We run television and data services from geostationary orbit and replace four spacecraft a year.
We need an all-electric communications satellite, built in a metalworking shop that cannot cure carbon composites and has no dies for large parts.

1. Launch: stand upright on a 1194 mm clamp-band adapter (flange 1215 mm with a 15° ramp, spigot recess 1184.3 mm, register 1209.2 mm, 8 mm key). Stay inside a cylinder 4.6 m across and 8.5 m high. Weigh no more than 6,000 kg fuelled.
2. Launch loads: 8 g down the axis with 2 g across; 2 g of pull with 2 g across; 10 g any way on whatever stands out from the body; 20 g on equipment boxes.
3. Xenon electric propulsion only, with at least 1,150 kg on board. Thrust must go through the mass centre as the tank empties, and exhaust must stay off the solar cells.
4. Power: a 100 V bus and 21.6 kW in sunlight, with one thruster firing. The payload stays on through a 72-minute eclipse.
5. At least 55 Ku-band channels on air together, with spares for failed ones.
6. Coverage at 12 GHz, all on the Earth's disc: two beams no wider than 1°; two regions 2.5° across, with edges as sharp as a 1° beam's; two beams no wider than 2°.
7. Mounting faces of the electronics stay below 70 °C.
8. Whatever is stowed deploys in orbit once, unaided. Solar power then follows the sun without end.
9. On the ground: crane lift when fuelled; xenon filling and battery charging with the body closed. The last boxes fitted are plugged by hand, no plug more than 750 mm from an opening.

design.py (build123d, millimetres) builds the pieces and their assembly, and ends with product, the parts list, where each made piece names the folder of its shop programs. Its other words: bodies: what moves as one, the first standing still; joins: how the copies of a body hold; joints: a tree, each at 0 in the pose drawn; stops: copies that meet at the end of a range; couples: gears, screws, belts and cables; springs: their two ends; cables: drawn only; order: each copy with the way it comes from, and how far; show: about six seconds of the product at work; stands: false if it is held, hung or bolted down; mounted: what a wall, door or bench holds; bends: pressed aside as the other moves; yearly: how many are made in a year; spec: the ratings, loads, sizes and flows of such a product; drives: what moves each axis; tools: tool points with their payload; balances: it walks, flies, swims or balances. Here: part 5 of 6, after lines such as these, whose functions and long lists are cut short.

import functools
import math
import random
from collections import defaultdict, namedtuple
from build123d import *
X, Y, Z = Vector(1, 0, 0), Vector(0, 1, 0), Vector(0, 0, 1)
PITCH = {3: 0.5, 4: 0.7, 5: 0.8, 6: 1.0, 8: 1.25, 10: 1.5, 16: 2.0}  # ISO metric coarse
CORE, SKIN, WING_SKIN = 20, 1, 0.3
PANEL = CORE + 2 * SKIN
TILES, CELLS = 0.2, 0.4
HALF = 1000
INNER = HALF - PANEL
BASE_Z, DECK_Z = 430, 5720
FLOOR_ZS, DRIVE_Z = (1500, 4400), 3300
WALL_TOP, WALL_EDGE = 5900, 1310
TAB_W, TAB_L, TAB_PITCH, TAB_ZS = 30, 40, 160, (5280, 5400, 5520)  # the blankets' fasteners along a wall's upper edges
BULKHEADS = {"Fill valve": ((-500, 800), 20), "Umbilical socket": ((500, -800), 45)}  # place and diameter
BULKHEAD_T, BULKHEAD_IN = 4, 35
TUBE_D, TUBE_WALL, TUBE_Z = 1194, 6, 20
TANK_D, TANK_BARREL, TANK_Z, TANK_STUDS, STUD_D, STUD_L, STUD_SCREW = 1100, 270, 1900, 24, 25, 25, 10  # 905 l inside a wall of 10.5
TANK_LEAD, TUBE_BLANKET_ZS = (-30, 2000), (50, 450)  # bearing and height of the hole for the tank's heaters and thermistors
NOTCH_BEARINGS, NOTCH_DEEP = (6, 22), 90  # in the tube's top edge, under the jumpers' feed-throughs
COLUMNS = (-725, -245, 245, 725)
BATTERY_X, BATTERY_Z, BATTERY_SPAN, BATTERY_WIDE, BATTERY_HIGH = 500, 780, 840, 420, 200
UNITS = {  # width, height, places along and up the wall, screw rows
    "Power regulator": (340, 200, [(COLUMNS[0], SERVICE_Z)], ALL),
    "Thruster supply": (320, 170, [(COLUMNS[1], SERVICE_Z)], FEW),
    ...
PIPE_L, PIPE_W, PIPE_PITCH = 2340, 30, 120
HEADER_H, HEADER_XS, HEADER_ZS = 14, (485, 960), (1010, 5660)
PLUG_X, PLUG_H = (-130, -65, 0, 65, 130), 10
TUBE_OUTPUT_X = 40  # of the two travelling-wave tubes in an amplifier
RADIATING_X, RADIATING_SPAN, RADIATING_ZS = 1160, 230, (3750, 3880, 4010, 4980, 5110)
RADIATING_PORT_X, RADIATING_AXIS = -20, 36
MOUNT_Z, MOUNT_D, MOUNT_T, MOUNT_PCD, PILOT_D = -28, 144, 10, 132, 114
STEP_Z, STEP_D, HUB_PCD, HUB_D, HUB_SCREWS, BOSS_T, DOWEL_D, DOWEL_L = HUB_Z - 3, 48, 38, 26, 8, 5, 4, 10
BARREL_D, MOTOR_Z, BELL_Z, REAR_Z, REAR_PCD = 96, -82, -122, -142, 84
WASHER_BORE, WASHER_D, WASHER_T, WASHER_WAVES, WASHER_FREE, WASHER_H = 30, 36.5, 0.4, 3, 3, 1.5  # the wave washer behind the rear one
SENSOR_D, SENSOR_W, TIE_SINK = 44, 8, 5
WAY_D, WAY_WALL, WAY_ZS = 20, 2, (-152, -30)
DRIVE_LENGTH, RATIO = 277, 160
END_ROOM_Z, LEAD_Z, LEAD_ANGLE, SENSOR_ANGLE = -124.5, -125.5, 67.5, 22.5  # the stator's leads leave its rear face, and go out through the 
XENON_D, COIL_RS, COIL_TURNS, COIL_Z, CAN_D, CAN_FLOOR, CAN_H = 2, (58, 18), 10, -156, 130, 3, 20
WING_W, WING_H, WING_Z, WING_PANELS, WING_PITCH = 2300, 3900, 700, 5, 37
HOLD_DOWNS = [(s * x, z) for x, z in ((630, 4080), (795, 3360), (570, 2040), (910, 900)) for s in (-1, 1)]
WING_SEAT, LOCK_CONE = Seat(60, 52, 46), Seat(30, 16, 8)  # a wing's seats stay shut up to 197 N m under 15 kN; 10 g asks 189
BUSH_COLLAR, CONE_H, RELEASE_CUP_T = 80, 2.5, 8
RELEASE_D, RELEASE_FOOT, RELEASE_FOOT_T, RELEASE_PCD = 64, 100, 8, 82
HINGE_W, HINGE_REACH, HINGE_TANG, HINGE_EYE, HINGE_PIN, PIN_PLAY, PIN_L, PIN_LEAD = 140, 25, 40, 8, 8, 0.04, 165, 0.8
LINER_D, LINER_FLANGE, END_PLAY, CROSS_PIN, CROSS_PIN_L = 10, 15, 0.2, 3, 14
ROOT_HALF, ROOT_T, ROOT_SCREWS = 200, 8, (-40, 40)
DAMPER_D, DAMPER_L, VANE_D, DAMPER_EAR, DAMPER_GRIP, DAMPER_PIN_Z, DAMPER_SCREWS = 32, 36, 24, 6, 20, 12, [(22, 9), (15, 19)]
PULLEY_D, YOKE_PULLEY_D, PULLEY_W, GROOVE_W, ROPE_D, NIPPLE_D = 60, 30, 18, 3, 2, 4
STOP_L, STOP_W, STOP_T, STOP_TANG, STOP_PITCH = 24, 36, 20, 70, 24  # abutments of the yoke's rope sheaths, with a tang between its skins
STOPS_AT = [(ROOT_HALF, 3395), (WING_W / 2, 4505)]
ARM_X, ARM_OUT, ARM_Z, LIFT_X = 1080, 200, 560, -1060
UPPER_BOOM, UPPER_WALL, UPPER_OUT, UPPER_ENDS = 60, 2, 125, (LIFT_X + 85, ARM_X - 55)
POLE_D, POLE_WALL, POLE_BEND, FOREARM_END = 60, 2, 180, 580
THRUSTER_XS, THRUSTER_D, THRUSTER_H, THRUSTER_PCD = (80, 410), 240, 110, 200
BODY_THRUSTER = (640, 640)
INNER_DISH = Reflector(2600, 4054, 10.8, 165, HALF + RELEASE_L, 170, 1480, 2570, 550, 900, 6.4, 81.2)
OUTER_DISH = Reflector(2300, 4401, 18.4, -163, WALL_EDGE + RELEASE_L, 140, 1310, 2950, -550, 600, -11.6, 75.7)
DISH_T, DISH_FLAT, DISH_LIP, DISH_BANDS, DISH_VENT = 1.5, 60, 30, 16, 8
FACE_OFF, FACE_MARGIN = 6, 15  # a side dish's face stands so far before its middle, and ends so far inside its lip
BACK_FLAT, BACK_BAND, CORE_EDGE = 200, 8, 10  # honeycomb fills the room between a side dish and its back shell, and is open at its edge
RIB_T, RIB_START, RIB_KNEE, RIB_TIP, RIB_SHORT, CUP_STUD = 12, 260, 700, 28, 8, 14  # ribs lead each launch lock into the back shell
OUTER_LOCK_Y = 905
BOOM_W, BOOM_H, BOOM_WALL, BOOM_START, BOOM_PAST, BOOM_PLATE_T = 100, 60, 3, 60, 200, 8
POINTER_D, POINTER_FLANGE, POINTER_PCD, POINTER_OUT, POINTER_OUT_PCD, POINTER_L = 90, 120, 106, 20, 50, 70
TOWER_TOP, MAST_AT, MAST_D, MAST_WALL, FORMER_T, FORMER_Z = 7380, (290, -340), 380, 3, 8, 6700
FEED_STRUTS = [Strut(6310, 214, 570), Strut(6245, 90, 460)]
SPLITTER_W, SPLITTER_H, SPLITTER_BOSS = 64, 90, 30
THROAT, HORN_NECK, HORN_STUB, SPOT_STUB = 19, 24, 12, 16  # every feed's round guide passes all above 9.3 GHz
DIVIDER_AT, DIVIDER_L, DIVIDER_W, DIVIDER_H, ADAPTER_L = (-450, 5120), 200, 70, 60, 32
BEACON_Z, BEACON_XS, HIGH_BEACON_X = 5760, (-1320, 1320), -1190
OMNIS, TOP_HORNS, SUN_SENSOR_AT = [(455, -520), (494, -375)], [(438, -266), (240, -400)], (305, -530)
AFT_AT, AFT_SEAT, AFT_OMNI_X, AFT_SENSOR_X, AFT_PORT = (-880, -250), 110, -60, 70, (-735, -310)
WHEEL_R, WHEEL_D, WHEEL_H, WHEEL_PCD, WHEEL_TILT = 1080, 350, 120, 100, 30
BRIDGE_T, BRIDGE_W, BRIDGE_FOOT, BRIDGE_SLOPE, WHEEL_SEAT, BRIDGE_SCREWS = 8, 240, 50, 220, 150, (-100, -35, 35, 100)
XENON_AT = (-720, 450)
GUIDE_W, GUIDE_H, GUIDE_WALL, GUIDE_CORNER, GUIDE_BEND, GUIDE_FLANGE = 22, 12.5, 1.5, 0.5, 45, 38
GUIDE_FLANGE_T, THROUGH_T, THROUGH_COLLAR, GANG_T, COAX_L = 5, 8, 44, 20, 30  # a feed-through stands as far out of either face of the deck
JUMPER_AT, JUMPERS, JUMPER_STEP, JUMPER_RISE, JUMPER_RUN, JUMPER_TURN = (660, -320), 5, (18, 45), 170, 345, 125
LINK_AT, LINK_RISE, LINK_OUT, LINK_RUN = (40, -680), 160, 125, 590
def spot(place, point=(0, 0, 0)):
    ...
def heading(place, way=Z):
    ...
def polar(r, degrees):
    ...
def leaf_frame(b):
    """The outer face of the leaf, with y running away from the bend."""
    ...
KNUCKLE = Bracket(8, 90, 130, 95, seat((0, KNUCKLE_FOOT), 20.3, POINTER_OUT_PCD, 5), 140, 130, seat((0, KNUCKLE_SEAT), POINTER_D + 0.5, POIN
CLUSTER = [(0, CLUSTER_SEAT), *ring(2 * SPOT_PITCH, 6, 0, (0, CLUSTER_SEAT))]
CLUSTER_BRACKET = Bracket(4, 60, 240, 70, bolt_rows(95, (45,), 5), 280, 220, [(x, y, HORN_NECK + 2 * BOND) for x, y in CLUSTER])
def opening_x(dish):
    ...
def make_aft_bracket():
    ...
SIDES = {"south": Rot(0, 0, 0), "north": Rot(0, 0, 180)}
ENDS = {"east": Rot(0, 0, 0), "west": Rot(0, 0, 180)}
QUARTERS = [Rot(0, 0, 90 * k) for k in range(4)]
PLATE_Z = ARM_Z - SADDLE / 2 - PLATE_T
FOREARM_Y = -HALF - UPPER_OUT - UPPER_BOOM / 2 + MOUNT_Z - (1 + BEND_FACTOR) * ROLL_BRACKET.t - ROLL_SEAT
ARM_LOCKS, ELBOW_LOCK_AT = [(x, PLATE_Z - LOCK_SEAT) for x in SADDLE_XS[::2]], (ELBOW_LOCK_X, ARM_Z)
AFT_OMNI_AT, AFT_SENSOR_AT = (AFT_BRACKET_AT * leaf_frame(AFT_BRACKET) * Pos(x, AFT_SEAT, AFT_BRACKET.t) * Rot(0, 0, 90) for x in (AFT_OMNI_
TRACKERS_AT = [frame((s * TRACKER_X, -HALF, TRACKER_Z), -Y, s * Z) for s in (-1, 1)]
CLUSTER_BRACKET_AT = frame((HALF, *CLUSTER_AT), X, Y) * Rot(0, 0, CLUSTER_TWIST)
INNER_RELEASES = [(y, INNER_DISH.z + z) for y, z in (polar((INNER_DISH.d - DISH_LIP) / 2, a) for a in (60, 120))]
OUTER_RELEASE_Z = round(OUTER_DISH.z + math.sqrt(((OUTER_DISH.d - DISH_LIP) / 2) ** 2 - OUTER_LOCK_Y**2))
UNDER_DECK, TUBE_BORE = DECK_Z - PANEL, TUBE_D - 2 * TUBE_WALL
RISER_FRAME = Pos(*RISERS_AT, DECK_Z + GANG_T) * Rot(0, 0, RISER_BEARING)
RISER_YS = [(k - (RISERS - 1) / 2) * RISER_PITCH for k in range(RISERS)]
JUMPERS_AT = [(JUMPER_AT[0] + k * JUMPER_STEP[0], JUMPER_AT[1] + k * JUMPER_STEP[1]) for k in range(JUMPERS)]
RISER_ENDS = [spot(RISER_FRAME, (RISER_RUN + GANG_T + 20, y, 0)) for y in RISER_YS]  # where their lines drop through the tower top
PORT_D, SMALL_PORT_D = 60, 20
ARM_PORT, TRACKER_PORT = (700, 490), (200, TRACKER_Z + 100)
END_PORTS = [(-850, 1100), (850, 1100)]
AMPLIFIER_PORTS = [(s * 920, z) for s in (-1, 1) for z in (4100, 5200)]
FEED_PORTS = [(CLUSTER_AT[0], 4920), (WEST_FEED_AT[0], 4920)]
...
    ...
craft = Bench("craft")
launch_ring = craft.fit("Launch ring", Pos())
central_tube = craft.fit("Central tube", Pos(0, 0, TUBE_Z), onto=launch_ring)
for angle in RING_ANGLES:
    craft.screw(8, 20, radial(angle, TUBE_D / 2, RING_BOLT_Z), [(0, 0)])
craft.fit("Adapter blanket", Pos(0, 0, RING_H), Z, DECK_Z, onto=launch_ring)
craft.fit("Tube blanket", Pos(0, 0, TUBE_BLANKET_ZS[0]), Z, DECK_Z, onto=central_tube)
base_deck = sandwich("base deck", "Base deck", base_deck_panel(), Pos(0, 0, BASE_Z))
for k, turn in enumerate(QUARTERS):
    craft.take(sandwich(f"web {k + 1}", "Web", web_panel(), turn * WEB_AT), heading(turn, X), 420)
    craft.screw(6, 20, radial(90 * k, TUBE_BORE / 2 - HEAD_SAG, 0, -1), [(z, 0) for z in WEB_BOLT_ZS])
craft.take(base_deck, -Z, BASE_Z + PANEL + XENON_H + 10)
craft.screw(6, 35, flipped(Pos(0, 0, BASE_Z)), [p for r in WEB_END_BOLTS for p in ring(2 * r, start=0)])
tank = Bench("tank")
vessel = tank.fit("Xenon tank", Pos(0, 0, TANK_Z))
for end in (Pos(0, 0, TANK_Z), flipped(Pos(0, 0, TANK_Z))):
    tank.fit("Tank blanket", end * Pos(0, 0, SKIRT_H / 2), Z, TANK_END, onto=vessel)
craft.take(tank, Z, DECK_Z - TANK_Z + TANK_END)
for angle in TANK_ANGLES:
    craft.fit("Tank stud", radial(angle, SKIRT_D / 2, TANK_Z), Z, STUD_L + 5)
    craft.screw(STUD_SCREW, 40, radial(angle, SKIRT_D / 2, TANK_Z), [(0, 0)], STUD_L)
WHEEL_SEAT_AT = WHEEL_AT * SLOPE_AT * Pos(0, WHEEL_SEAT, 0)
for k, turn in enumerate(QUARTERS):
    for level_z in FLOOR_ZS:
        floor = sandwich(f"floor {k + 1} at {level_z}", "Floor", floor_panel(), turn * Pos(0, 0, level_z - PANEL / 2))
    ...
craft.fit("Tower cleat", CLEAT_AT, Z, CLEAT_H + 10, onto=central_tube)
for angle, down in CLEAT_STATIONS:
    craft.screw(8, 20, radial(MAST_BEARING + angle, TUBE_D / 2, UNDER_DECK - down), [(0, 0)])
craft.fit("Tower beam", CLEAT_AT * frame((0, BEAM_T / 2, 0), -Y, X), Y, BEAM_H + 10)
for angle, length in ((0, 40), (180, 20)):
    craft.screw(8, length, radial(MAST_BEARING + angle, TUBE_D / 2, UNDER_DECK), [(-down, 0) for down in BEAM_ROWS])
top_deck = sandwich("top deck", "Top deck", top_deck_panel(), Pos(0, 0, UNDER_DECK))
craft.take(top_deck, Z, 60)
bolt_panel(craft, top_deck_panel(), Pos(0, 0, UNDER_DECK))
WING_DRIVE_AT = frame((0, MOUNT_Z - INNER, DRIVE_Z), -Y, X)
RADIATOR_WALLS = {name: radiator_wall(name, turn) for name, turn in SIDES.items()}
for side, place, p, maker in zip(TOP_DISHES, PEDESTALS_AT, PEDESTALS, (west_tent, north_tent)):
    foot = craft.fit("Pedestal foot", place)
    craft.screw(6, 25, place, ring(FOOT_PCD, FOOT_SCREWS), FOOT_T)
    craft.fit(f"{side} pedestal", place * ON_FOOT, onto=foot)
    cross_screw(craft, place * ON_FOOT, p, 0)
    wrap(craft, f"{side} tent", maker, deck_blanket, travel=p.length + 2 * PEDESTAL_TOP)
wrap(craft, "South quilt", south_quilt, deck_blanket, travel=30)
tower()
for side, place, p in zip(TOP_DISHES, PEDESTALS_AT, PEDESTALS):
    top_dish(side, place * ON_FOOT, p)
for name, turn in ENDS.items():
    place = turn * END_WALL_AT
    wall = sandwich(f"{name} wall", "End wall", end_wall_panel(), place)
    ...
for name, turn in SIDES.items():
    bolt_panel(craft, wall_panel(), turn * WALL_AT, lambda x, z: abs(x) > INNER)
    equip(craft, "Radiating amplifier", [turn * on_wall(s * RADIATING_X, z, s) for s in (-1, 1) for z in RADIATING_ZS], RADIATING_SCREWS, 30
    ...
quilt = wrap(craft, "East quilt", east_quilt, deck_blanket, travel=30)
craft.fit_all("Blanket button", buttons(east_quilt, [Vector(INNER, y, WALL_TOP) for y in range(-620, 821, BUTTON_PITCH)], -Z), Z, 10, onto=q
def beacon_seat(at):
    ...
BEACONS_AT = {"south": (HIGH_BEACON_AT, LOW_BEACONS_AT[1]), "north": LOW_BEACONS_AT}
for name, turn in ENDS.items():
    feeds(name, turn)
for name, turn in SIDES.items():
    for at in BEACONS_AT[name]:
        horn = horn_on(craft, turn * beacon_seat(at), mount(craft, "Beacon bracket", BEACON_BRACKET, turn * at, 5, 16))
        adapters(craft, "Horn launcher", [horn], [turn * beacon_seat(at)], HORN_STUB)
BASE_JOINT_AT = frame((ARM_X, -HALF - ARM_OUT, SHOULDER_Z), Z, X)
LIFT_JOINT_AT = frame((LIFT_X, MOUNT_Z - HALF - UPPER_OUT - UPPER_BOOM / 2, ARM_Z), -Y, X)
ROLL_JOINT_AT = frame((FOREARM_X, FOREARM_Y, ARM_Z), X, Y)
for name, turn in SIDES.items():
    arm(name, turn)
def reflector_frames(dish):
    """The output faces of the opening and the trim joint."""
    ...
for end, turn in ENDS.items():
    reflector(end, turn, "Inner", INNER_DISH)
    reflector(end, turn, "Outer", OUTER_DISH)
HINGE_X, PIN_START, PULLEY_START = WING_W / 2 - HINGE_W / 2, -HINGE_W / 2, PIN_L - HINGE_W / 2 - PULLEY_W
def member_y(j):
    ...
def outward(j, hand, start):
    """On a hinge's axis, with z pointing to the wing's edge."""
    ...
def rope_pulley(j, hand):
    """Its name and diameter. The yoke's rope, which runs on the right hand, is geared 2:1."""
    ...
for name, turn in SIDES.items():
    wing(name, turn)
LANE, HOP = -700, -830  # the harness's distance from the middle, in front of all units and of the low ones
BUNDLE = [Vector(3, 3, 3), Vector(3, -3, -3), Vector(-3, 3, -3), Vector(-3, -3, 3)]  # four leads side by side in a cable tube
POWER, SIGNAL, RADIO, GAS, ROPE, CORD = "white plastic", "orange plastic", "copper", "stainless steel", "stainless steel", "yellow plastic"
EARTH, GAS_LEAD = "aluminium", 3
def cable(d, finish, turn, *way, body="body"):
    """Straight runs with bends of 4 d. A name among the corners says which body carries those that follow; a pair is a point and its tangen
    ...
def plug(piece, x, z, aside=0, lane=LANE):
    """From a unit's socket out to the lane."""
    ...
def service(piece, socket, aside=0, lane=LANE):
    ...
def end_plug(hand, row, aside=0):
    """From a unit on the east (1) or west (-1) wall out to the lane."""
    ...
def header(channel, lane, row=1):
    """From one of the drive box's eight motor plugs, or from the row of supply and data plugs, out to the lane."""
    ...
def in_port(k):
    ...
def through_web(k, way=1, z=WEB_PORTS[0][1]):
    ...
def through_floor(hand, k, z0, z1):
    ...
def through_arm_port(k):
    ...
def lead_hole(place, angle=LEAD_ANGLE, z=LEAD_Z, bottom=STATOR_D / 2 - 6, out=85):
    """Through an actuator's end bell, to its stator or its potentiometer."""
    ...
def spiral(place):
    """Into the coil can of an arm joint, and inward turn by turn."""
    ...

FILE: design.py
def along_arm(name, k, joints):
    """Through the hollow shafts of so many joints."""
    upper_y, turn_x = -HALF - UPPER_OUT, FOREARM_X + WAY_ZS[0] - 30

    def aside(*points):
        return [Vector(p) + BUNDLE[k] for p in points]

    def through(place, body):
        return spiral(place) * (k == GAS_LEAD) + aside(spot(place, (0, 0, REAR_Z - 29)), spot(place, (0, 0, REAR_Z))) + [f"{name} {body}"] + aside(spot(place))

    way = aside((ARM_PORT[0] + 60, -HALF - 60, 345)) + through(BASE_JOINT_AT, "upper arm")
    way += aside((ARM_X, -HALF - ARM_OUT, ARM_Z), (ARM_X, upper_y + 12, ARM_Z), (UPPER_ENDS[0] - 12, upper_y + 12, ARM_Z), (UPPER_ENDS[0] - 12, -HALF - 12, ARM_Z))
    if joints > 1:
        way += through(LIFT_JOINT_AT, "elbow") + aside(spot(LIFT_JOINT_AT, (0, 0, 30)), spot(LIFT_JOINT_AT, (turn_x + 8 - LIFT_X, 0, 30)))
    if joints > 2:
        way += through(ROLL_JOINT_AT, "forearm") + aside((FOREARM_END + 40, FOREARM_Y, ARM_Z), (FOREARM_END + 40, FOREARM_Y - 100, ARM_Z))
    return through_arm_port(k) + way


def on_thruster(n, aside):
    """Down through the plate to a thruster's terminals."""
    return [Vector(THRUSTER_XS[n] + aside[0], FOREARM_Y - 100 + aside[1], z) for z in (ARM_Z, PLATE_Z)]

def power_harness(turn):
    ring_y, under_floor = DRIVE_LENGTH - 40 + MOUNT_Z - INNER, FLOOR_ZS[0] - 70
    regulator, web_z = functools.partial(service, "Power regulator"), WEB_PORTS[0][1]
    cable(14, POWER, turn, (-SLIP_RING_D / 2, ring_y, DRIVE_Z), (-170, ring_y, DRIVE_Z), *through_floor(-1, 4, DRIVE_Z - 200, under_floor), regulator(0)[1] + Z * 180, *regulator(0)[::-1])
    cable(12, POWER, turn, *plug("Battery", -BATTERY_X, BATTERY_Z), regulator(1, -12)[1] - Z * 250, *regulator(1, -12)[::-1])
    cable(12, POWER, turn, *plug("Battery", BATTERY_X, BATTERY_Z), (200, LANE, web_z - 20), *through_web(6, -1), regulator(1, 12)[1] - Z * 210, *regulator(1, 12)[::-1])
    cable(8, POWER, turn, *regulator(4, 12, LANE - 20), *service("Thruster supply", 0, 0, LANE - 20)[::-1])
    cable(6, POWER, turn, *regulator(3, 12), regulator(3, 12)[1] - Z * 170, *through_web(2), service("Computer", 0)[1] - Z * 170, *service("Computer", 0)[::-1])
    for board, k in ((0, 0), (4, 1)):
        supply = header(board, LANE + 20, -1)
        cable(5, POWER, turn, *regulator(2, 24 * k - 12, LANE + 20), regulator(2, 24 * k - 12, LANE + 20)[1] - Z * (190 - 14 * k), *through_web(k), supply[1] - Z * (240 - 14 * k), *supply[::-1])
        cable(5, SIGNAL, turn, *service("Computer", 4 - k, 0, HOP + 85 + 12 * k), *header(board + 3, HOP + 85 + 12 * k, -1)[::-1])

    for hand in (-1, 1):
        for k, column in enumerate((COLUMNS[2], COLUMNS[3])):
            x, start = hand * column, regulator(3 + (hand > 0), -4 - 12 * k, LANE + 35 + 12 * k)
            stops = sorted(((piece, z) for piece in ("Dual amplifier", "Input multiplexer") for u, z in UNITS[piece][2] if u == x), key=lambda stop: stop[1])
            crossing = [start[1] + Z * (110 + 20 * k)] if hand < 0 else [start[1] - Z * (120 + 20 * k), *through_web(3 + k), (150 + 20 * k, LANE - 15, web_z)]
            cable(8, POWER, turn, *start, *crossing, *through_floor(hand, 2 * k, under_floor, stops[0][1] - 120), *plug(stops[0][0], x, stops[0][1], -10, HOP + 40)[::-1])
            for (lower, z0), (upper, z1) in zip(stops, stops[1:]):
                cable(6, POWER, turn, *plug(lower, x, z0, 10, HOP), *plug(upper, x, z1, -10, HOP)[::-1])
        inner, outer = hand * COLUMNS[2], hand * COLUMNS[3]
        (_, mux_z), (_, processor_z), (_, receiver_z) = (UNITS[piece][2][0] for piece in ("Input multiplexer", "Channel processor", "Receiver"))
        cable(6, POWER, turn, *plug("Input multiplexer", inner, mux_z, 10, HOP + 40), *through_floor(hand, 0, FLOOR_ZS[1] - 80, FLOOR_ZS[1] + 80), *plug("Channel processor", outer, processor_z, -10)[::-1])
        cable(6, POWER, turn, *plug("Channel processor", outer, processor_z, 10), *plug("Receiver", outer, receiver_z)[::-1])
        cable(6, POWER, turn, *plug("Receiver", outer, receiver_z, hand * PLUG_X[0], HOP + 40), *plug("Receiver", inner, receiver_z, hand * PLUG_X[4], HOP + 40)[::-1])
        cable(6, POWER, turn, *plug("Receiver", inner, receiver_z, 0, HOP + 40), *plug("Receiver", inner, processor_z, 0, HOP + 40)[::-1])
        for (_, port_z), source, tubes in zip(AMPLIFIER_PORTS, (("Input multiplexer", outer, mux_z), ("Receiver", outer, receiver_z)), (RADIATING_ZS[2::-1], RADIATING_ZS[:2:-1])):
            def tube(z, x):
                return [Vector(hand * x, y, z) for y in (60 - INNER, 90 - INNER)]

            port_y = AMPLIFIER_PORTS[0][0] - 20
            way = [(hand * (INNER - 40), HOP, port_z), (hand * (INNER - 40), port_y, port_z), (hand * (HALF + 18), port_y, port_z), (hand * (HALF + 18), 90 - INNER, port_z - 45)]
            cable(4, POWER, turn, *plug(*source, hand * PLUG_X[4], HOP), *way, *tube(tubes[0], RADIATING_X - 70)[::-1])
            for z0, z1 in zip(tubes, tubes[1:]):
                cable(4, POWER, turn, *tube(z0, RADIATING_X - 50), *tube(z1, RADIATING_X - 70)[::-1])

        low, middle, high = (end_plug(hand, n) for n in range(3))
        if hand > 0:  # each heater controller has its own heaters and thermistors under the tank's blankets, which keep the xenon at 25 to 40 C
            way = [(*polar(r, TANK_LEAD[0]), z) for r, z in ((TUBE_D / 2 + 50, TANK_LEAD[1]), (SKIRT_D / 2 - 16, TANK_LEAD[1]), (SKIRT_D / 2 - 16, TANK_Z + SKIRT_H / 2))]
            cable(4, POWER, turn, *end_plug(hand, 1, PLUG_X[3]), *way)
        source = service("Computer", 1, 16, LANE + 70) if hand > 0 else regulator(0, 18, LANE + 70)
        cable(6, POWER, turn, *source, *end_plug(hand, 0, PLUG_X[0])[::-1])
        cable(6, POWER, turn, *low, *(Vector(hand * FLOOR_PORTS[1][0], -FLOOR_PORTS[1][1], FLOOR_ZS[0] + up) for up in (-90, 90)), *middle[::-1])
        cable(6, POWER, turn, *plug("Receiver", outer, receiver_z, hand * PLUG_X[3], LANE + 30), *high[::-1])

        wheel = QUARTERS[2 + (hand > 0)] * WHEEL_SEAT_AT * Pos(0, 0, BRIDGE_T)
        source = service("Computer", 1) if hand > 0 else regulator(4, 2, LANE - 35)
        cable(5, POWER, turn, *source, *through_floor(hand, 6, under_floor, FLOOR_ZS[0] + 340), *(spot(wheel, (20, 0, WHEEL_H + up)) for up in (90, 0)))

        seat_at, port = tracker_seat(TRACKERS_AT[hand > 0]), Vector(hand * TRACKER_PORT[0], HOP - 50, TRACKER_PORT[1])
        way = through_floor(1, 4 - (hand > 0), under_floor, WEB_PORTS[1][1]) + (through_web(4, -1, WEB_PORTS[1][1])[1:] if hand < 0 else [])
        cable(4, SIGNAL, turn, *service("Computer", 2, 10 * hand, LANE - 50), *way, port, port - Y * 150, *(spot(seat_at, (hand * out, 0, 30)) for out in (80, 48)))


def drive_harness(name, turn):
    lead = lead_hole(WING_DRIVE_AT)
    cable(4, SIGNAL, turn, *header(0, LANE - 30), *through_floor(1, 7, FLOOR_ZS[0] - 90, DRIVE_Z - 150), (110, lead[0].Y, DRIVE_Z + 70), *lead)
    for k, (place, body) in enumerate(((WING_DRIVE_AT, "body"), (BASE_JOINT_AT, "body"), (LIFT_JOINT_AT, f"{name} upper arm"), (ROLL_JOINT_AT, f"{name} elbow"))):
        cable(2, SIGNAL, turn, *lead_hole(place, bottom=BARREL_D / 2, out=62)[::-1], *lead_hole(place, SENSOR_ANGLE, REAR_Z + SENSOR_W / 2, SENSOR_D / 2, 62), body=body)

    lead = lead_hole(BASE_JOINT_AT)
    cable(4, SIGNAL, turn, *header(1, through_arm_port(4)[0].Y), *through_arm_port(4), (lead[0].X, -HALF - 60, lead[0].Z), *lead)
    cable(4, SIGNAL, turn, *header(2, through_arm_port(0)[0].Y), *along_arm(name, 0, 1)[:-1], (UPPER_ENDS[0] - 9, -HALF - 60, ARM_Z + 3), (UPPER_ENDS[0] - 9, -HALF - 58, ARM_Z + 70), *lead_hole(LIFT_JOINT_AT))
    lead = lead_hole(ROLL_JOINT_AT, out=75)
    cable(4, SIGNAL, turn, *header(3, through_arm_port(1)[0].Y), *along_arm(name, 1, 2)[:-2], spot(LIFT_JOINT_AT, (3, -3, 30)), spot(LIFT_JOINT_AT, (-20, 70, 30)), *lead)
    cable(5, POWER, turn, *service("Thruster supply", 4, 0, LANE - 15), service("Thruster supply", 4, 0, LANE - 15)[1] - Z * 204, *through_web(5), (ARM_PORT[0], LANE - 16, 900), *along_arm(name, 2, 3), *on_thruster(1, (7, 5)))
    for d, finish, y in ((5, POWER, 5), (XENON_D, GAS, -5)):  # on to the second thruster, which has its own cores and valves
        cable(d, finish, turn, *on_thruster(1, (-7, y))[::-1], *on_thruster(0, (0, y)), body=f"{name} forearm")

    # The south box drives the east reflectors
    for k, dish in enumerate((OUTER_DISH, INNER_DISH)):
        opening, trim, hand = reflector_frames(dish)
        port_y, port_z = END_PORTS[k]
        for n, place in enumerate((opening, trim)):
            start, up = header(4 + 2 * k + n, LANE + 60 + 30 * k + 12 * n), 20 * n - 10
            across = [(WEB_PORTS[0][0] + up, y, WEB_PORTS[0][1]) for y in (-70, 70)] + [(950, 640, port_z + up), (950, port_y, port_z + up)] if k else [(950, start[1].Y, port_z + up), (950, port_y, port_z + up)]
            rear = [spot(place, (0, 0, -POINTER_OUT - POINTER_L - out)) for out in (55, 0)]
            over = [(opening_x(dish) - 110, dish.pivot_y + hand * 150, dish.pivot_z + 150), f"{ENDS_OF[name]} {('outer', 'inner')[k]} knuckle", rear[0] + Z * 60] if n else []
            cable(4, SIGNAL, turn, *start, *across, (HALF + 60, port_y, port_z + up), *over, *rear)
        cable(3, POWER, turn, *service("Computer", 3, 24 * k - 18, LANE + 90 + 10 * k), (650, LANE + 90 + 10 * k, port_z), *([(WEB_PORTS[0][0], y, WEB_PORTS[0][1] + 15) for y in (-70, 70)] + [(945, 640, port_z)] if k else [(945, LANE + 90, port_z)]), (945, port_y + 15, port_z), (HALF + 25, port_y + 15, port_z),
              (HALF + 25, INNER_RELEASES[1 - k][0], INNER_RELEASES[0][1] - 300), (HALF + 25, INNER_RELEASES[1 - k][0], INNER_RELEASES[0][1] - RELEASE_D / 2))
        lock_y, (inner_y, inner_z) = hand * (OUTER_LOCK_Y - 75), INNER_RELEASES[1 - k]
        cable(3, POWER, turn, (HALF + 25, inner_y + hand * RELEASE_D / 2, inner_z), (HALF + 25, lock_y, inner_z), (WALL_EDGE + 25, lock_y, inner_z),
              (WALL_EDGE + 25, lock_y, OUTER_RELEASE_Z), (WALL_EDGE + 25, hand * (OUTER_LOCK_Y - RELEASE_D / 2), OUTER_RELEASE_Z))

        # An earth strap goes round both joints, from the wall to the boom's plate
        start = spot(hinge_bracket_at(dish), (0, -25, KNUCKLE.t))
        loop = [spot(trim, (-95, hand * out, z)) for out, z in ((-170, -60), (-40, 40))]
        cable(3, EARTH, turn, start, start + X * 20 - Z * 150, f"{ENDS_OF[name]} {('outer', 'inner')[k]} knuckle", loop[0], f"{ENDS_OF[name]} {('outer', 'inner')[k]} reflector", loop[1],
              *(spot(trim, (-40, 0, z)) for z in (40, BOOM_PLATE_T)))

    # One loom runs to all the thermal knives behind the wing, with a pair of cores for each
    y, rim, (lock_x, lock_z) = -HALF - 22, RELEASE_D / 2, ARM_LOCKS[-1]
    chain = ARM_LOCKS[::-1] + HOLD_DOWNS[::-2] + HOLD_DOWNS[::2] + [ELBOW_LOCK_AT]
    cable(3, POWER, turn, *service("Computer", 3, 0, through_arm_port(6)[0].Y), (ARM_PORT[0] - 60, through_arm_port(6)[0].Y, 1000), *through_arm_port(6), *((lock_x + out, -HALF - 30, lock_z) for out in (100, rim)))
    for a, b in zip(chain, chain[1:]):
        a, b = Vector(a[0], y, a[1]), Vector(b[0], y, b[1])
        cable(3, POWER, turn, a + (b - a).normalized() * rim, b - (b - a).normalized() * rim)


def wing_harness(name, turn):
    members = [f"{name} yoke", *(f"{name} panel {j}" for j in range(1, WING_PANELS + 1))]
    top, inside = WING_Z + WING_H, member_y(0) + WING_PITCH / 2

    # Two pairs of 16 mm2 leads: one serves panels 1 and 2 (44 A), the other panels 3 to 5 (66 A)
    for k, served in enumerate((range(1, 3), range(1, 3), range(3, 6), range(3, 6))):
        aside, x = BUNDLE[k], 400 + 12 * k
        way = [f"{name} root", spot(WING_DRIVE_AT, (aside.X, aside.Z, WAY_ZS[0])), (aside.X, inside - aside.Z, DRIVE_Z + aside.Z), members[0], (aside.X, inside - aside.Z, DRIVE_Z + 70),
               (100 + 12 * k, inside, DRIVE_Z + 130), (x, inside, top - 150), (x, inside, top - 20)]
        for j in range(1, served[-1] + 1):
            x, back, before = 400 + 12 * k - 60 * ((j - 1) // 2), member_y(j) + (1 if j % 2 else -1) * WING_PITCH / 2, way[-1]
            near, far = (top, WING_Z) if j % 2 else (WING_Z, top)
            beyond = near + math.copysign(55, near - far)
            way += [(before[0], before[1], beyond), members[j], (x, back, beyond), (x, back, min(top - 20, far + 20) if (j, near) != (served[-1], top) else top - 100)]
            if j in served:
                face, tap = member_y(j) - (1 if j % 2 else -1) * (CORE / 2 + WING_SKIN + CELLS), x + 90
                over = [(tap, face + (member_y(j) - back) * 0.4, z) for z in (top + 14, top - 30)]
                cable(3, POWER, turn, (x, back, top - 60), (tap, back, top - 20), (tap, back, top + 14), *over, (tap, face, top - 45), body=members[j])
        cable(5.5, POWER, turn, *way)

    # Earth straps lead the panels' charge over every hinge line; the last ends on the root's plate, and the cores of the damper's potentiometer go to the slip ring
    for j in range(1, WING_PANELS + 1):
        edge, out, x = (top, 50, HINGE_X - HINGE_W) if j % 2 else (WING_Z, -50, HINGE_X - HINGE_W)
        cable(2, EARTH, turn, members[j - 1], *((x, member_y(j - 1), edge + z) for z in (0, out)), members[j], *((x, member_y(j), edge + z) for z in (out, 0)))
    cable(2, EARTH, turn, members[0], *((-20, member_y(0), DRIVE_Z + z) for z in (HINGE_REACH, 0)), f"{name} root", *(spot(WING_DRIVE_AT, (-22, 0, z)) for z in (18, ROOT_T)))
    damper = spot(outward(0, -1, PULLEY_START + DAMPER_L / 2))
    cable(2, SIGNAL, turn, *(spot(WING_DRIVE_AT, (0, 0, z)) for z in (WAY_ZS[0], 20)), spot(WING_DRIVE_AT, (0, -42, 20)), damper - Z * 42, damper - Z * (ROOT_BAR - 1), body=f"{name} root")

    # The restraint cords squeeze the stack of bushes with 15 kN each. Cut at the release, they leave with the outer panel.
    for x, z in HOLD_DOWNS:
        cable(6, CORD, turn, (x, -HALF - WING_RELEASE_L - CONE_H, z), (x, member_y(WING_PANELS) - WING_PITCH / 2 - cone_sink(WING_SEAT), z), body=members[-1])

    # A closed rope along each member ties its two neighbours together, and a turnbuckle in each strand rigs it; the yoke's runs in sheaths
    for j, member in enumerate(members[:-1]):
        hand = -1 if j % 2 else 1
        ends = [spot(outward(line, hand, PULLEY_START + PULLEY_W / 2)) for line in (j, j + 1)]
        radii = [(rope_pulley(line, hand)[1] + ROPE_D) / 2 for line in (j, j + 1)]
        up = Z * math.copysign(1, ends[1].Z - ends[0].Z)
        for side in (-1, 1):
            first, last = (end + Y * side * r for end, r in zip(ends, radii))
            stops = [Vector(end.X, member_y(0) + side * STOP_PITCH / 2, z + rise) for end, (_, z) in zip(ends, STOPS_AT) for rise in (0, STOP_T)] if j == 0 else []
            way = [(member, ends[0] - up * radii[0], side * Y), *((member, p, up) for p in (first, *stops, last)), (members[j + 1], ends[1] + up * radii[1], -side * Y)]
            share = [(member, first + (last - first) * part, up) for part in (0.49, 0.51)]
            for d, finish, points in ((ROPE_D, ROPE, way), (5, "black plastic", way[3:5]) if stops else (6, ROPE, share)):
                CABLES.append({"d": d, "finish": finish, "through": [[carrier, numbers(spot(turn, p)), numbers(heading(turn, run))] for carrier, p, run in points]})


RADIO_LANE, MUX_ZS = -800, sorted({z for _, z in UNITS["Output multiplexer"][2]})


def manifold(x, z, aside, lane=RADIO_LANE):
    """From an output multiplexer's manifold out to the lane."""
    return [Vector(x + aside, y, z) for y in (UNITS["Output multiplexer"][1] - INNER, lane)]


def top_receiver(hand, socket, aside=0, lane=LANE):
    return plug("Receiver", hand * COLUMNS[3], UNITS["Receiver"][2][0][1], hand * PLUG_X[socket] + aside, lane)


def splitter_ports(place):
    """To the flanges of the sending and the receiving port, from under the splitter's strut."""
    face, out, under = SPLITTER_W / 2 + GUIDE_FLANGE_T, SPLITTER_W / 2 + 40, -SPLITTER_H - 30
    sending = [(-out, -7, under), (out, -7, under), (out, 0, PORT_ZS[0]), (face, 0, PORT_ZS[0])]
    receiving = [(-out, 12, under), (-20, out - 12, under), (0, out - 12, PORT_ZS[1]), (0, face, PORT_ZS[1])]
    return [[spot(place, p) for p in way] for way in (sending, receiving)]


def tail(horn_at, stub, out=40):
    """Up to the adapter under a horn."""
    return [spot(horn_at, (0, 0, -stub - ADAPTER_L - back)) for back in (out, 0)]


def radio_harness(name, turn):
    height = UNITS["Dual amplifier"][1]
    for x, z in UNITS["Dual amplifier"][2]:
        mux_z = min(MUX_ZS, key=lambda row: (abs(row - z), row))
        toward = math.copysign(1, mux_z - z)
        for end, aside in ((toward, 40), (-toward, 100)):
            stub = [Vector(x + TUBE_OUTPUT_X, y, z + end * PIPE_PITCH / 2) for y in (height - INNER, RADIO_LANE)]
            cable(GUIDE_H, RADIO, turn, *stub, *manifold(x, mux_z, aside + 15 - 15 * toward)[::-1])
    for x in COLUMNS:
        for lower, upper in zip(MUX_ZS, MUX_ZS[1:]):
            cable(GUIDE_H, RADIO, turn, *manifold(x, lower, -90, RADIO_LANE + 20), *manifold(x, upper, -60, RADIO_LANE + 20)[::-1])

    for hand, (port_y, port_z) in zip((1, -1), FEED_PORTS):
        inner, outer, end = hand * COLUMNS[2], hand * COLUMNS[3], Rot(0, 0, 90 - 90 * hand)

        # The radiating tubes fill the free channels of the upper multiplexers: three from below the floor, two from above it
        for n, z in enumerate(RADIATING_ZS):
            (y, level_z), x, k = AMPLIFIER_PORTS[n > 2], RADIATING_X + RADIATING_PORT_X, n % 3
            across, up = polar(16, 90 - 90 * k)
            way = [(hand * x, RADIATING_AXIS - INNER, z + rise) for rise in (30, 52)] + [(hand * (x + 40 - 20 * k), 70 - INNER, z + 85)] * (level_z > z + 100)
            way += [(hand * (x + 40 - 20 * k), 70 - INNER, level_z + up)]
            way += [(hand * out, y + across, level_z + up) for out in (HALF + 40, INNER - 38)] + [(hand * (INNER - 38), LANE - 20 * k, level_z + up)]
            way += through_floor(hand, 5 + k, FLOOR_ZS[1] + 90, FLOOR_ZS[1] - 90) if n > 2 else []
            cable(GUIDE_H, RADIO, turn, *way, *manifold(inner if n > 2 else outer, MUX_ZS[-1], 25 * k - 35, LANE - 20 * k)[::-1])

        cable(GUIDE_H, RADIO, turn, *manifold(inner, MUX_ZS[-1], hand * 160, RADIO_LANE + 35), *manifold(outer, MUX_ZS[-1], -hand * 160, RADIO_LANE + 35)[::-1])
        up_floor = [Vector(hand * FLOOR_PORTS[1][0], -FLOOR_PORTS[1][1] - 12, FLOOR_ZS[1] + rise) for rise in (-90, 90)]
        ports = [[spot(end, (x, port_y + aside, port_z)) for x in (INNER - 170, HALF + 45)] for aside in (-10, 10)]
        feeders = [[*manifold(outer, MUX_ZS[-1], hand * 160, LANE), *up_floor, *ports[0]], [*end_plug(hand, 2, PLUG_X[1]), *ports[1]]]
        if hand > 0:
            for d, feeder, aside in zip((GUIDE_H, 5), feeders, (-10, 10)):
                cable(d, RADIO, turn, *feeder, *((HALF + 30, DIVIDER_AT[0] + 9 * aside, DIVIDER_AT[1] - DIVIDER_W / 2 - down) for down in (50, 0)))
            for k, p in enumerate(sorted(CLUSTER)):
                horn_at = CLUSTER_BRACKET_AT * leaf_frame(CLUSTER_BRACKET) * Pos(*p, CLUSTER_BRACKET.t)
                cable(GUIDE_H, RADIO, turn, *((HALF + DIVIDER_H + out, DIVIDER_AT[0] + 27 * (k - 3), DIVIDER_AT[1]) for out in (0, 50)), *tail(horn_at, SPOT_STUB))
        else:
            foot, strut = SIDE_FEEDS[ENDS_OF["north" if name == "south" else "south"]]
            for n, (d, feeder, way) in enumerate(zip((GUIDE_H, 5), feeders, splitter_ports(end * splitter_on(foot * ON_FLANGE, strut)))):
                cable(d, RADIO, turn, *feeder, *(spot(end * foot, (x, 55 + 14 * n, z)) for x, z in ((-60, 110), (60, 210))), *way)

        # Tracking horns at the wall's corners
        y, z = AMPLIFIER_PORTS[1][0], AMPLIFIER_PORTS[1][1] - 18
        way = [(hand * (INNER - 50), HOP + 30, z), (hand * (INNER - 50), y, z), (hand * (HALF + 14), y, z), (hand * (HALF + 14), y, BEACON_Z - 200)]
        cable(4, RADIO, turn, *top_receiver(hand, 4, -16 * hand, HOP + 30), *way, *tail(beacon_seat(BEACONS_AT[name][hand > 0]), HORN_STUB))

    # The command transponder hears and answers through the receiver above it
    up_floor = [Vector(-FLOOR_PORTS[1][0], -FLOOR_PORTS[1][1] + 12, FLOOR_ZS[1] + rise) for rise in (-90, 90)]
    cable(4, RADIO, turn, *end_plug(-1, 1, PLUG_X[4]), *up_floor, *end_plug(-1, 2, PLUG_X[4])[::-1])

    # Its second port has the aft antenna to itself; the aft sun sensor's lead comes up beside that line
    down_floor = [Vector(-FLOOR_PORTS[1][0], -FLOOR_PORTS[1][1] + 12, FLOOR_ZS[0] + rise) for rise in (90, -90)]
    coax, lead = ([Vector(AFT_PORT[0], AFT_PORT[1] + aside, BASE_Z + up) for up in (90, -22)] for aside in (-3, 3))
    cable(4, RADIO, turn, *end_plug(-1, 1, PLUG_X[3]), *down_floor, *coax, *tail(AFT_OMNI_AT, SPOT_STUB, 25))
    over_web = [Vector(x, LANE + 8, WEB_PORTS[0][1] + 8) for x in (70, -70)]
    cable(3, SIGNAL, turn, *service("Computer", 1, -16, LANE + 60), *over_web, *lead, *(spot(AFT_SENSOR_AT, (0, 0, -back)) for back in (50, 8)))


ENDS_OF = dict(zip(SIDES, ENDS))
for name, turn in SIDES.items():
    power_harness(turn)
    drive_harness(name, turn)
    wing_harness(name, turn)
    radio_harness(name, turn)

# Xenon from the tank to the regulator, and on to the five thrusters; the north side is the nearer
NORTH = SIDES["north"]


def valve(k):
    """One of the regulator's six valves, seen from the north side."""
    return [Vector(-XENON_AT[0] + 70 * (k % 3 - 1), -XENON_AT[1] + 45 * (1 if k < 3 else -1), BASE_Z + PANEL + XENON_H + up) for up in (0, 60)]


cable(6, GAS, Pos(), (0, 0, TANK_Z - TANK_END), (0, 0, TANK_PORT[1]), (*polar(800, TANK_PORT[0]), TANK_PORT[1]), *(spot(NORTH, p) for p in valve(0)[::-1]))
cable(XENON_D, GAS, NORTH, *valve(1), valve(1)[1] + X * 160, (860, LANE - 24, ARM_PORT[1] + 14), *along_arm("north", GAS_LEAD, 3), *on_thruster(1, (7, -5)))
west_web = [(-WEB_PORTS[0][0], y, WEB_PORTS[0][1] - 15) for y in (70, -70)]
cable(XENON_D, GAS, Pos(), *(spot(NORTH, p) for p in valve(2)), *west_web, (-500, LANE + 14, 1000), *through_web(7), (ARM_PORT[0] - 30, LANE - 24, 900), *along_arm("south", GAS_LEAD, 3), *on_thruster(1, (7, -5)))
for k, (d, finish, start) in enumerate(((XENON_D, GAS, [*valve(3), (400, LANE, 1000), (70, LANE, WEB_PORTS[0][1]), (-70, LANE, WEB_PORTS[0][1])]), (5, POWER, service("Thruster supply", 1, 0, LANE + 40)))):
    port = Vector(-BASE_PORT[0] + 20 * k - 10, -BASE_PORT[1], BASE_Z)
    side = [Vector(-BODY_THRUSTER[0], -BODY_THRUSTER[1] + out, BASE_Z - 40 - 20 * k) for out in (200, 80)]
    cable(d, finish, NORTH, *start, port + Z * 300, port - Z * (40 + 20 * k), *side)
cable(4, SIGNAL, NORTH, *service("Computer", 3, 18, LANE + 50), valve(4)[1] + Z * 100, *valve(4)[::-1])

fill, umbilical = ([Vector(*at, BASE_Z + z) for z in (BULKHEAD_IN, 90)] for at, _ in BULKHEADS.values())
cable(6, GAS, Pos(), *fill, fill[1] - Y * 150, *(spot(NORTH, p) for p in valve(5)[::-1]))
cable(10, POWER, Pos(), *umbilical, umbilical[1] + Y * 150, *service("Computer", 0, -14, LANE + 50)[::-1])

# The bus tie joins the two regulators, so that both wings and all batteries feed either side
tie = [Vector(x, LANE, WEB_PORTS[0][1]) for x in (-600, 620)] + [Vector(WEB_PORTS[0][0], y, WEB_PORTS[0][1] - 18) for y in (-90, 90)]
cable(12, POWER, Pos(), *service("Power regulator", 0, -16), *tie, *(spot(NORTH, p) for p in service("Power regulator", 0, -16)[::-1]))

# Up the tower: the sun sensor's lead, and a sending and a receiving line to each splitter; the west one sends through the link


def up_tower(k, z):
    lane = Vector(TOWER_PORT) + Vector(in_port(k))
    return [lane + Z * (UNDER_DECK - 70), lane + Z * z]


def below(point, fitting=GUIDE_FLANGE_T):
    """From the flange or the adapter under a feed-through, downward."""
    return [Vector(point[0], point[1], UNDER_DECK - down) for down in (THROUGH_T + fitting, 70)]


def round_mast(bearings, z):
    return [(MAST_AT[0] + x, MAST_AT[1] + y, z) for x, y in (polar(MAST_D / 2 + 14, bearing) for bearing in bearings)]


cable(3, SIGNAL, Pos(), *top_receiver(1, 0, 14), *up_tower(4, TOWER_TOP - 200), *round_mast([290], TOWER_TOP - 120), *(Vector(*SUN_SENSOR_AT, TOWER_TOP - FORMER_T - down) - Y * 6 for down in (45, 0)))
senders = [[*manifold(COLUMNS[2], MUX_ZS[-1], aside, LANE), *through_floor(1, k, FLOOR_ZS[1] - 80, FLOOR_ZS[1] + 80)] for aside, k in ((-160, 1), (-130, 2))]
cable(GUIDE_H, RADIO, Pos(), *senders[0], *below(LINK_AT)[::-1])
starts = [[below((LINK_AT[0] + LINK_RUN, LINK_AT[1])), top_receiver(1, 1, -14)], [senders[1], top_receiver(1, 1, 14)]]
for strut, bearings, slots, pair in zip(FEED_STRUTS, (range(300, 235, -15), range(-20, 75, 15)), ((6, 5), (1, 2)), starts):
    for n, (k, start, way) in enumerate(zip(slots, pair, splitter_ports(tower_horn(strut)))):
        z = FEED_STRUTS[1].z - 70 - 14 * n
        along = [spot(strut_frame(strut), (14 * n - 7, -POLE_D / 2 - 8, out)) for out in (MAST_D / 2 + 14, 330)]
        cable((GUIDE_H, 4)[n], RADIO, Pos(), *start, *up_tower(k, z), *round_mast(bearings, z), *along, *way)

# The risers join the south receiver to the command antennas and the top horns
for k, (y, end, target) in enumerate(zip(RISER_YS, RISER_ENDS, (TOP_HORNS[0], OMNIS[1], TOP_HORNS[1], OMNIS[0]))):
    socket = spot(RISER_FRAME, Vector(RISER_PATH[-1]) + Vector(GANG_T, y, 0))
    through_mast = [Vector(*MAST_AT, MAST_PORT[1] + 3 * k - 3) + Vector(polar(r, MAST_PORT[0])) for r in (MAST_D / 2 + 30, MAST_D / 2 - 30)] * (target in TOP_HORNS)
    foot = spot(RISER_FRAME, (0, y, -GANG_T))
    cable(4, RADIO, Pos(), *top_receiver(1, 2 + k // 2, 28 * (k % 2) - 14, LANE + 40), foot - Z * 90, foot)
    cable(3, RADIO, Pos(), socket, (end.X, end.Y, socket.Z), (end.X, end.Y, TOWER_TOP - 80), *through_mast, *tail(Pos(*target, TOWER_TOP), SPOT_STUB, 32))

# The jumpers carry channels over the east web, from the south receivers to the north ones
for k, (x, y) in enumerate(JUMPERS_AT):
    far, inner_receiver = (x - JUMPER_TURN, y + JUMPER_RUN), functools.partial(plug, "Receiver", z=UNITS["Receiver"][2][0][1], aside=PLUG_X[k] + 14, lane=LANE + 60)
    out_of_tube = [(*polar(TUBE_D / 2 + out, NOTCH_BEARINGS[0] + 3 + 2 * k), UNDER_DECK - 70) for out in (-25, 60)][math.hypot(*far) > TUBE_D / 2 - 30 :]
    cable(4, RADIO, Pos(), *inner_receiver(COLUMNS[2]), (x, y - 150, UNDER_DECK - 160), *below((x, y), COAX_L)[::-1])
    cable(4, RADIO, Pos(), *below(far, COAX_L), *out_of_tube, *(spot(NORTH, p) for p in inner_receiver(COLUMNS[0])[::-1]))

# ---------------------------------------------------------------- the pieces

ALLOY, SHEET, TITANIUM = "aluminium 6061-T6", "aluminium 5052-H32", "titanium grade 2"
BLACK, WHITE, GOLD = "black paint", "white paint", "gold"


def made(material, finish, *names, **more):
    return {name: {"folder": name.lower().replace(" ", "_").replace("-", "_"), "material": material, "finish": finish or material, **more} for name in names}


def bought(name, finish, material, grams, holes=(), **more):
    threads = [{"male": False, "d": h.tap, "pitch": PITCH[h.tap], "from": numbers(h.at), "to": numbers(h.at + h.along * h.tap_depth)} for h in holes if h.tap]
    return {"bought": name, "finish": finish, "material": material, "grams": grams, **({"threads": threads} if threads else {}), **more}


def honeycomb_lens(dish):
    """Bought milled to shape. It weighs its foil, and the film adhesive on both faces."""
    edge, rise = back_mandrel(dish)[-1]
    cone = math.pi * rise * (BACK_FLAT**2 + BACK_FLAT * edge + edge**2) / 3
    litres = (cone + math.pi * edge**2 * (shell_depth(dish) - DISH_T - rise + edge**2 / (8 * dish.slant))) / 1e6
    return bought("perforated aluminium honeycomb, 50 kg/m3, milled to a lens", "aluminium", "aluminium", round(50 * litres + 400 * math.pi * edge**2 / 1e6, -2))


def honeycomb_layer(dish):
    """Bought milled to shape. It weighs its cells, the film adhesive on both faces, and 0.1 of foil."""
    area = math.pi * (dish.d / 2 - DISH_LIP) ** 2 / 1e6
    return bought("perforated aluminium honeycomb, 50 kg/m3, milled to a bowl and faced with aluminium foil", WHITE, "aluminium", round(area * (50 * FACE_OFF + 400 + 270), -2))


def honeycomb(panel, density, finish="aluminium"):
    """Bought cut to its outline. It weighs its foil, 0.2 kg/m2 of film adhesive on each face, and the inserts with their potting."""
    grams = panel_face(panel).area / 1e6 * (density * CORE + 400) + 15 * (len(panel.taps) + len(panel.bolts)) + 40 * len(panel.edge_taps)
    return bought(f"perforated aluminium honeycomb {CORE} mm, {density} kg/m3, with potted inserts and vented edge tape", finish, "aluminium", round(grams, -2), inserts(panel))


CUP_THREAD = [{"male": True, "d": 6, "pitch": PITCH[6], "from": [0, 0, RELEASE_CUP_T], "to": [0, 0, RELEASE_CUP_T + CUP_STUD]}]
SCREWS = [(3, 6), (3, 8), (3, 12), (4, 10), (4, 12), (4, 20), (4, 70), (5, 12), (5, 16), (5, 25), (5, 30), (6, 16), (6, 20), (6, 25), (6, 30), (6, 35), (8, 20), (8, 40), (8, 60), (10, 40)]
PIECES = {
    **made(ALLOY, None, "Launch ring", "Coil can"),
    **made(SHEET, None, "Central tube", "Mast", "Web skin", "Floor skin", "Base deck skin", "Top deck skin", "End wall skin", "Drive lid"),
    **made(SHEET, GOLD, "Wall skin", "Shoulder bracket", "Roll bracket", "Knuckle", "Aft bracket", "Tracker bracket", "Beacon bracket", "Inner hinge bracket", "Outer hinge bracket"),
    **made(SHEET, GOLD, "Rim bracket", "Hatch cover"),
    **made(SHEET, BLACK, "Wing skin", "Yoke skin", "Inner back shell", "Outer back shell"),
    **made(SHEET, BLACK, "Inner reflector", "Outer reflector", inside=WHITE),

    **made(SHEET, WHITE, "West reflector", "North reflector", "West back shell", "North back shell", "Thruster plate", "Boom sleeve"),
    **made(SHEET, WHITE, "West subreflector", "North subreflector", "Side subreflector"),
    **made(SHEET, None, "Wheel bracket", "Cluster bracket", "Tower cleat"),
    **made(ALLOY, None, "Tower beam", "Mast plug", "Pedestal foot"),
    **made(ALLOY, None, "Tower foot", "Tower former", "Dish hub", "West sub strut", "North sub strut", "West feed strut", "North feed strut", "East side feed strut"),
    **made("aluminium 6061-T4", None, "West pedestal", "North pedestal", "Side strut", "West side feed strut"),
    **made(ALLOY, None, "Root plate", "Sheath stop", "Hold-down bush", "Drive frame"),
    **made("aluminium 7075-T6", None, "Hinge fork", "Hinge tongue", "Root fork", "Root tongue", "Hinge pulley", "Yoke pulley", "Root pulley"),
    **made(ALLOY, GOLD, "Motor housing", "End bell", "Shoulder plate", "Elbow plate", "Upper boom", "Forearm boom", "Boom flange", "Saddle", "Boom plate"),
    **made(ALLOY, GOLD, "Feed horn", "Spot horn", "Splitter", "Baffle", "Tower top", "Hoist block", "Lock bracket", "Lock pad", "Release base"),
    **made(ALLOY, None, "Bearing retainer", "Bearing clamp", "Cable tube"),
    **made(ALLOY, BLACK, "Inner boom", "Outer boom", "Inner rib", "Outer rib", "Inner cheek", "Outer cheek"),
    **made("aluminium 6061-T4", WHITE, "Riser waveguide", "Jumper waveguide", "Link waveguide"),
    **made(ALLOY, WHITE, "Waveguide comb", "Waveguide flange", "Command antenna", "Baffle rim", "Link post"),
    **made(TITANIUM, None, "Output flange", "Gear housing"),
    **made("stainless steel 304", None, "Rotor shaft", "Hinge pin", "Damper pin", "Tank stud"),
    **made("stainless spring steel 301", None, "Hinge spring", "Root spring"),
    **made("stainless spring steel 301", None, "Latch leaf", flexible=True),
    **made("PPSU", "white plastic", "Horn cap", "Spot cap", "Radome"),
    **made("fabric", GOLD, "Deck blanket", "End blanket", "Base blanket", "South quilt", "East quilt", "West tent", "North tent", "Feed shroud", "Corner quilt", "Tower cap", "Tracker blanket", "Shoulder blanket", "Tower flap"),
    **made("fabric", GOLD, "Adapter blanket", "Tube blanket", "Tank blanket", "Wall hem"),
    **made("fabric", "black plastic", "Tower cover", "West hood", "North hood", "West fairing", "North fairing", "Tower crown", "Sensor shade", "Side hood", "Reflector blanket"),
    **made("fabric", "white plastic", "Apron"),
    **made("FR4", "green plastic", "Driver board"),
    # Flight screws are of high-strength stainless steel or titanium, thread-locked, and run in inserts
    **{f"Screw M{size}x{length}": {"bought": f"ISO4762 M{size}x{length}"} for size, length in SCREWS},
    "Dowel": {"bought": f"ISO2338 {DOWEL_D}x{DOWEL_L}"},
    "Countersunk screw": {"bought": "ISO10642 M5x16"},
    "Cross pin": bought(f"spring pin ISO 8752 {CROSS_PIN} x {CROSS_PIN_L}", "stainless steel", "stainless steel", 0.5),
    "Floating liner": bought(f"PTFE-lined plain bearing {HINGE_PIN} x {LINER_D} x {LINER_L}", "bronze", "bronze", 2),
    "Locating liner": bought(f"PTFE-lined flanged plain bearing {HINGE_PIN} x {LINER_D} x {LINER_L}", "bronze", "bronze", 6),
    "Wall core": honeycomb(wall_panel(), 82, GOLD),
    "End wall core": honeycomb(end_wall_panel(), 82),
    "Web core": honeycomb(web_panel(), 82),
    "Floor core": honeycomb(floor_panel(), 82),
    "Base deck core": honeycomb(base_deck_panel(), 82),
    "Top deck core": honeycomb(top_deck_panel(), 82),
    "Wing core": honeycomb(wing_panel(), 22, "white plastic"),
    "Yoke core": honeycomb(yoke_panel(), 82, "white plastic"),
    "Inner dish core": honeycomb_lens(INNER_DISH),
    "Inner dish face": honeycomb_layer(INNER_DISH),
    "Outer dish core": honeycomb_lens(OUTER_DISH),
    "Outer dish face": honeycomb_layer(OUTER_DISH),
    "Blanket tab": bought(f"hook-and-loop pad {TAB_W} x {TAB_L}, self-adhesive", "white plastic", "PA6", 1),
    "Blanket button": bought("sew-on blanket button", "dark grey plastic", "PEEK", 0.4),
    "Mirror tiles": bought("optical solar reflector tiles, silvered glass 0.2 mm", "chrome", "glass", 7500),
    "Cell strings": bought("solar cell assemblies on polyimide, with a blocking diode in each string, 100 V 2.2 kW", "#0c0d12 plastic", "glass", 8000),
    "Xenon tank": bought("overwrapped pressure vessel 900 l 175 bar, with two sets of film heaters 100 V 40 W and thermistors, filled with 1300 kg of xenon", "black plastic", "titanium", 1404000, TANK_HOLES),
    "Xenon regulator": bought("xenon pressure regulator 175 to 2.5 bar, 28 V", "stainless steel", "stainless steel", 7500),
    "Thruster": bought("Hall thruster SPT-140 with its flow controller, 300 V 4.5 kW", "white paint", "stainless steel", 8500, THRUSTER_HOLES),
    "Battery": bought("lithium-ion battery module 6.8 kWh with protection, balancing and thermistors", BLACK, "aluminium", 62000),
    "Power regulator": bought("power supply regulator 100 V 12 kW with fuses and a 28 V converter", BLACK, "aluminium", 45000),
    "Thruster supply": bought("thruster power processing unit 100 V to 300 V 4.5 kW", BLACK, "aluminium", 19000),
    "Computer": bought("spacecraft computer with release firing relays, 100 V 60 W", BLACK, "aluminium", 18000),
    "Dual amplifier": bought("dual travelling-wave tube amplifier, Ku band, 100 V 450 W", "aluminium", "aluminium", 5000),
    "Radiating amplifier": bought("radiation-cooled travelling-wave tube with its supply, Ku band, 100 V 230 W", GOLD, "aluminium", 2400),
    "Output multiplexer": bought("output multiplexer, Ku band, 5 channels", "aluminium", "aluminium", 4000),
    "Input multiplexer": bought("input multiplexer, Ku band, with switch ring", "aluminium", "aluminium", 18000),
    "Receiver": bought("receiver and converter stack, Ku and Ka band, 100 V 60 W", BLACK, "aluminium", 16000),
    "Channel processor": bought("digital transparent processor 100 V 300 W", BLACK, "aluminium", 45000),
    "Power distributor": bought("power distribution unit 100 V, with fuses", BLACK, "aluminium", 28000),
    "Heater controller": bought("heater switching unit 100 V", BLACK, "aluminium", 15000),
    "Gyro unit": bought("fibre-optic gyro unit, 4 axes, 100 V 25 W", BLACK, "aluminium", 13000),
    "Command transponder": bought("telemetry and command transponder, Ku band, 100 V 60 W", BLACK, "aluminium", 12000),
    "Heat pipe": bought(f"ammonia heat pipe with two flanges, {PIPE_L} mm", "aluminium", "aluminium", 1050),
    "Header pipe": bought(f"ammonia heat pipe with saddle, {HEADER_ZS[1] - HEADER_ZS[0]} mm", "aluminium", "aluminium", 1400),
    "Fill valve": bought("fill and drain valve for xenon, 310 bar, with cap", "stainless steel", "titanium", 110),
    "Umbilical socket": bought("umbilical socket, 61 contacts, with cap", "aluminium", "aluminium", 190),
    "Feed divider": bought("waveguide diplexer and seven-way divider, WR75", "aluminium", "aluminium", 1100),
    "Horn transition": bought("transition from WR75 to a round guide of 19 mm", "aluminium", "aluminium", 35),
    "Horn launcher": bought("coaxial launcher for a round guide of 19 mm", "aluminium", "aluminium", 35),
    "Feed-through": bought("WR75 bulkhead feed-through, tapped for a UBR 120 flange at each end", WHITE, "aluminium", 130, THROUGH_HOLES),
    "Coax adapter": bought("adapter from WR75 to coax, flange UBR 120", "aluminium", "aluminium", 25),
    "Riser adapter": bought("fourfold adapter from WR75 to coax", WHITE, "aluminium", 220, GANG_HOLES),
    "Large bushing": bought(f"snap-in cable bushing for a hole of {PORT_D} mm", "white plastic", "PA6", 8),
    "Small bushing": bought(f"snap-in cable bushing for a hole of {SMALL_PORT_D} mm", "white plastic", "PA6", 2.5),
    "Tube grommet": bought(f"push-on end grommet for a tube of {WAY_D} mm", "white plastic", "PA6", 2),
    "Wheel case": bought("reaction wheel 68 N m s with motor and driver, 100 V 90 W", BLACK, "aluminium", 3500, WHEEL_HOLES),
    "Flywheel": bought("reaction wheel 68 N m s with motor and driver, 100 V 90 W", "stainless steel", "stainless steel", 5000),
    "Star tracker": bought("star tracker head 28 V 5 W", BLACK, "aluminium", 1400, TRACKER_HOLES),
    "Sun sensor": bought("coarse sun sensor", "aluminium", "aluminium", 450),
    "Pointer case": bought("geared stepper actuator 28 V 30 N m with spare windings and double potentiometer", GOLD, "titanium", 1500, POINTER_CASE_HOLES),
    "Pointer output": bought("geared stepper actuator 28 V 30 N m with spare windings and double potentiometer", "stainless steel", "titanium", 500, POINTER_OUTPUT_HOLES),
    "Stator": bought("frameless stepper motor 62 mm, 1 degree, main and spare windings, 28 V 0.3 A", "copper", "steel", 230),
    "Rotor": bought("frameless stepper motor 62 mm, 1 degree, main and spare windings, 28 V 0.3 A", "steel", "steel", 110),
    "Flexspline": bought("strain wave reducer set size 25, 160:1", "steel", "steel", 80),
    "Circular spline": bought("strain wave reducer set size 25, 160:1", "steel", "steel", 190),
    "Wave generator": bought("strain wave reducer set size 25, 160:1", "steel", "steel", 150),
    "Output bearing inner": bought("duplex angular contact bearing 71816, 80 x 100 x 20", "steel", "steel", 140),
    "Output bearing outer": bought("duplex angular contact bearing 71816, 80 x 100 x 20", "steel", "steel", 170),
    "Rotor bearing inner": {"bought": "BEARING 6805"},
    "Rotor bearing outer": {"bought": "BEARING 6805"},
    "Wave washer": bought(f"wave spring washer {WASHER_BORE} x {WASHER_D} x {WASHER_T}, {WASHER_WAVES} waves, free height {WASHER_FREE}", "stainless steel", "stainless spring steel 301", 1.1, flexible=True),
    "Sensor track": bought("hollow-shaft double potentiometer 10k", "black plastic", "aluminium", 18),
    "Sensor wiper": bought("hollow-shaft double potentiometer 10k", "black plastic", "aluminium", 7),
    "Slip ring case": bought("slip ring, 60 tracks, 100 V 110 A", "aluminium", "aluminium", 1100),
    "Slip ring drum": bought("slip ring, 60 tracks, 100 V 110 A", "brass", "brass", 700),
    "Damper case": bought("rotary viscous damper 250 N m s/rad with potentiometer", "aluminium", "aluminium", 110),
    "Damper vane": bought("rotary viscous damper 250 N m s/rad with potentiometer", "steel", "steel", 70),
    "Hinge damper case": bought("rotary viscous damper 150 N m s/rad", "aluminium", "aluminium", 60),
    "Hinge damper vane": bought("rotary viscous damper 150 N m s/rad", "steel", "steel", 70),
    "Wing release": bought("hold-down with thermal knife 28 V, 15 kN, for a stack of panels", "aluminium", "titanium", 480),
    "Arm release": bought(f"hold-down with thermal knife 28 V, 15 kN, {ARM_RELEASE_L:g} mm", GOLD, "titanium", 850),
    "Elbow release": bought(f"hold-down with thermal knife 28 V, 15 kN, {ELBOW_RELEASE_L:g} mm", GOLD, "titanium", 480),
    "Reflector release": bought(f"hold-down with thermal knife 28 V, {REFLECTOR_RELEASE_L} mm", GOLD, "titanium", 850),
    "Rim cup": bought("separation cup and cord anchor of a hold-down, with M6 stud", "aluminium", "titanium", 24, threads=CUP_THREAD),
    "Arm cup": bought("separation cup and cord anchor of a hold-down, 15 kN, with four M5 threads", "aluminium", "titanium", 170, ARM_CUP_HOLES),
    "Wing cup": bought("separation cup and cord anchor of a hold-down, 15 kN", "aluminium", "titanium", 95),
}

if __name__ == "__main__":
    assembly = Compound(children=[
        *[place * part for part in [make_launch_ring()] for place in PLACES["Launch ring"]],  # Launch ring
        *[place * part for part in [make_central_tube()] for place in PLACES["Central tube"]],  # Central tube
        *[place * part for part in [make_adapter_blanket()] for place in PLACES["Adapter blanket"]],  # Adapter blanket
        *[place * part for part in [make_tube_blanket()] for place in PLACES["Tube blanket"]],  # Tube blanket
        *[place * part for part in [make_screw(8, 20)] for place in PLACES["Screw M8x20"]],  # Screw M8x20
        *[place * part for part in [make_base_deck_skin()] for place in PLACES["Base deck skin"]],  # Base deck skin
        *[place * part for part in [make_base_deck_core()] for place in PLACES["Base deck core"]],  # Base deck core
        *[place * part for part in [make_large_bushing()] for place in PLACES["Large bushing"]],  # Large bushing
        *[place * part for part in [make_base_blanket()] for place in PLACES["Base blanket"]],  # Base blanket
        *[place * part for part in [make_thruster()] for place in PLACES["Thruster"]],  # Thruster
        *[place * part for part in [make_screw(5, 30)] for place in PLACES["Screw M5x30"]],  # Screw M5x30
        *[place * part for part in [make_xenon_regulator()] for place in PLACES["Xenon regulator"]],  # Xenon regulator
        *[place * part for part in [make_screw(5, 16)] for place in PLACES["Screw M5x16"]],  # Screw M5x16
        *[place * part for part in [make_fill_valve()] for place in PLACES["Fill valve"]],  # Fill valve
        *[place * part for part in [make_umbilical_socket()] for place in PLACES["Umbilical socket"]],  # Umbilical socket
        *[place * part for part in [make_aft_bracket()] for place in PLACES["Aft bracket"]],  # Aft bracket
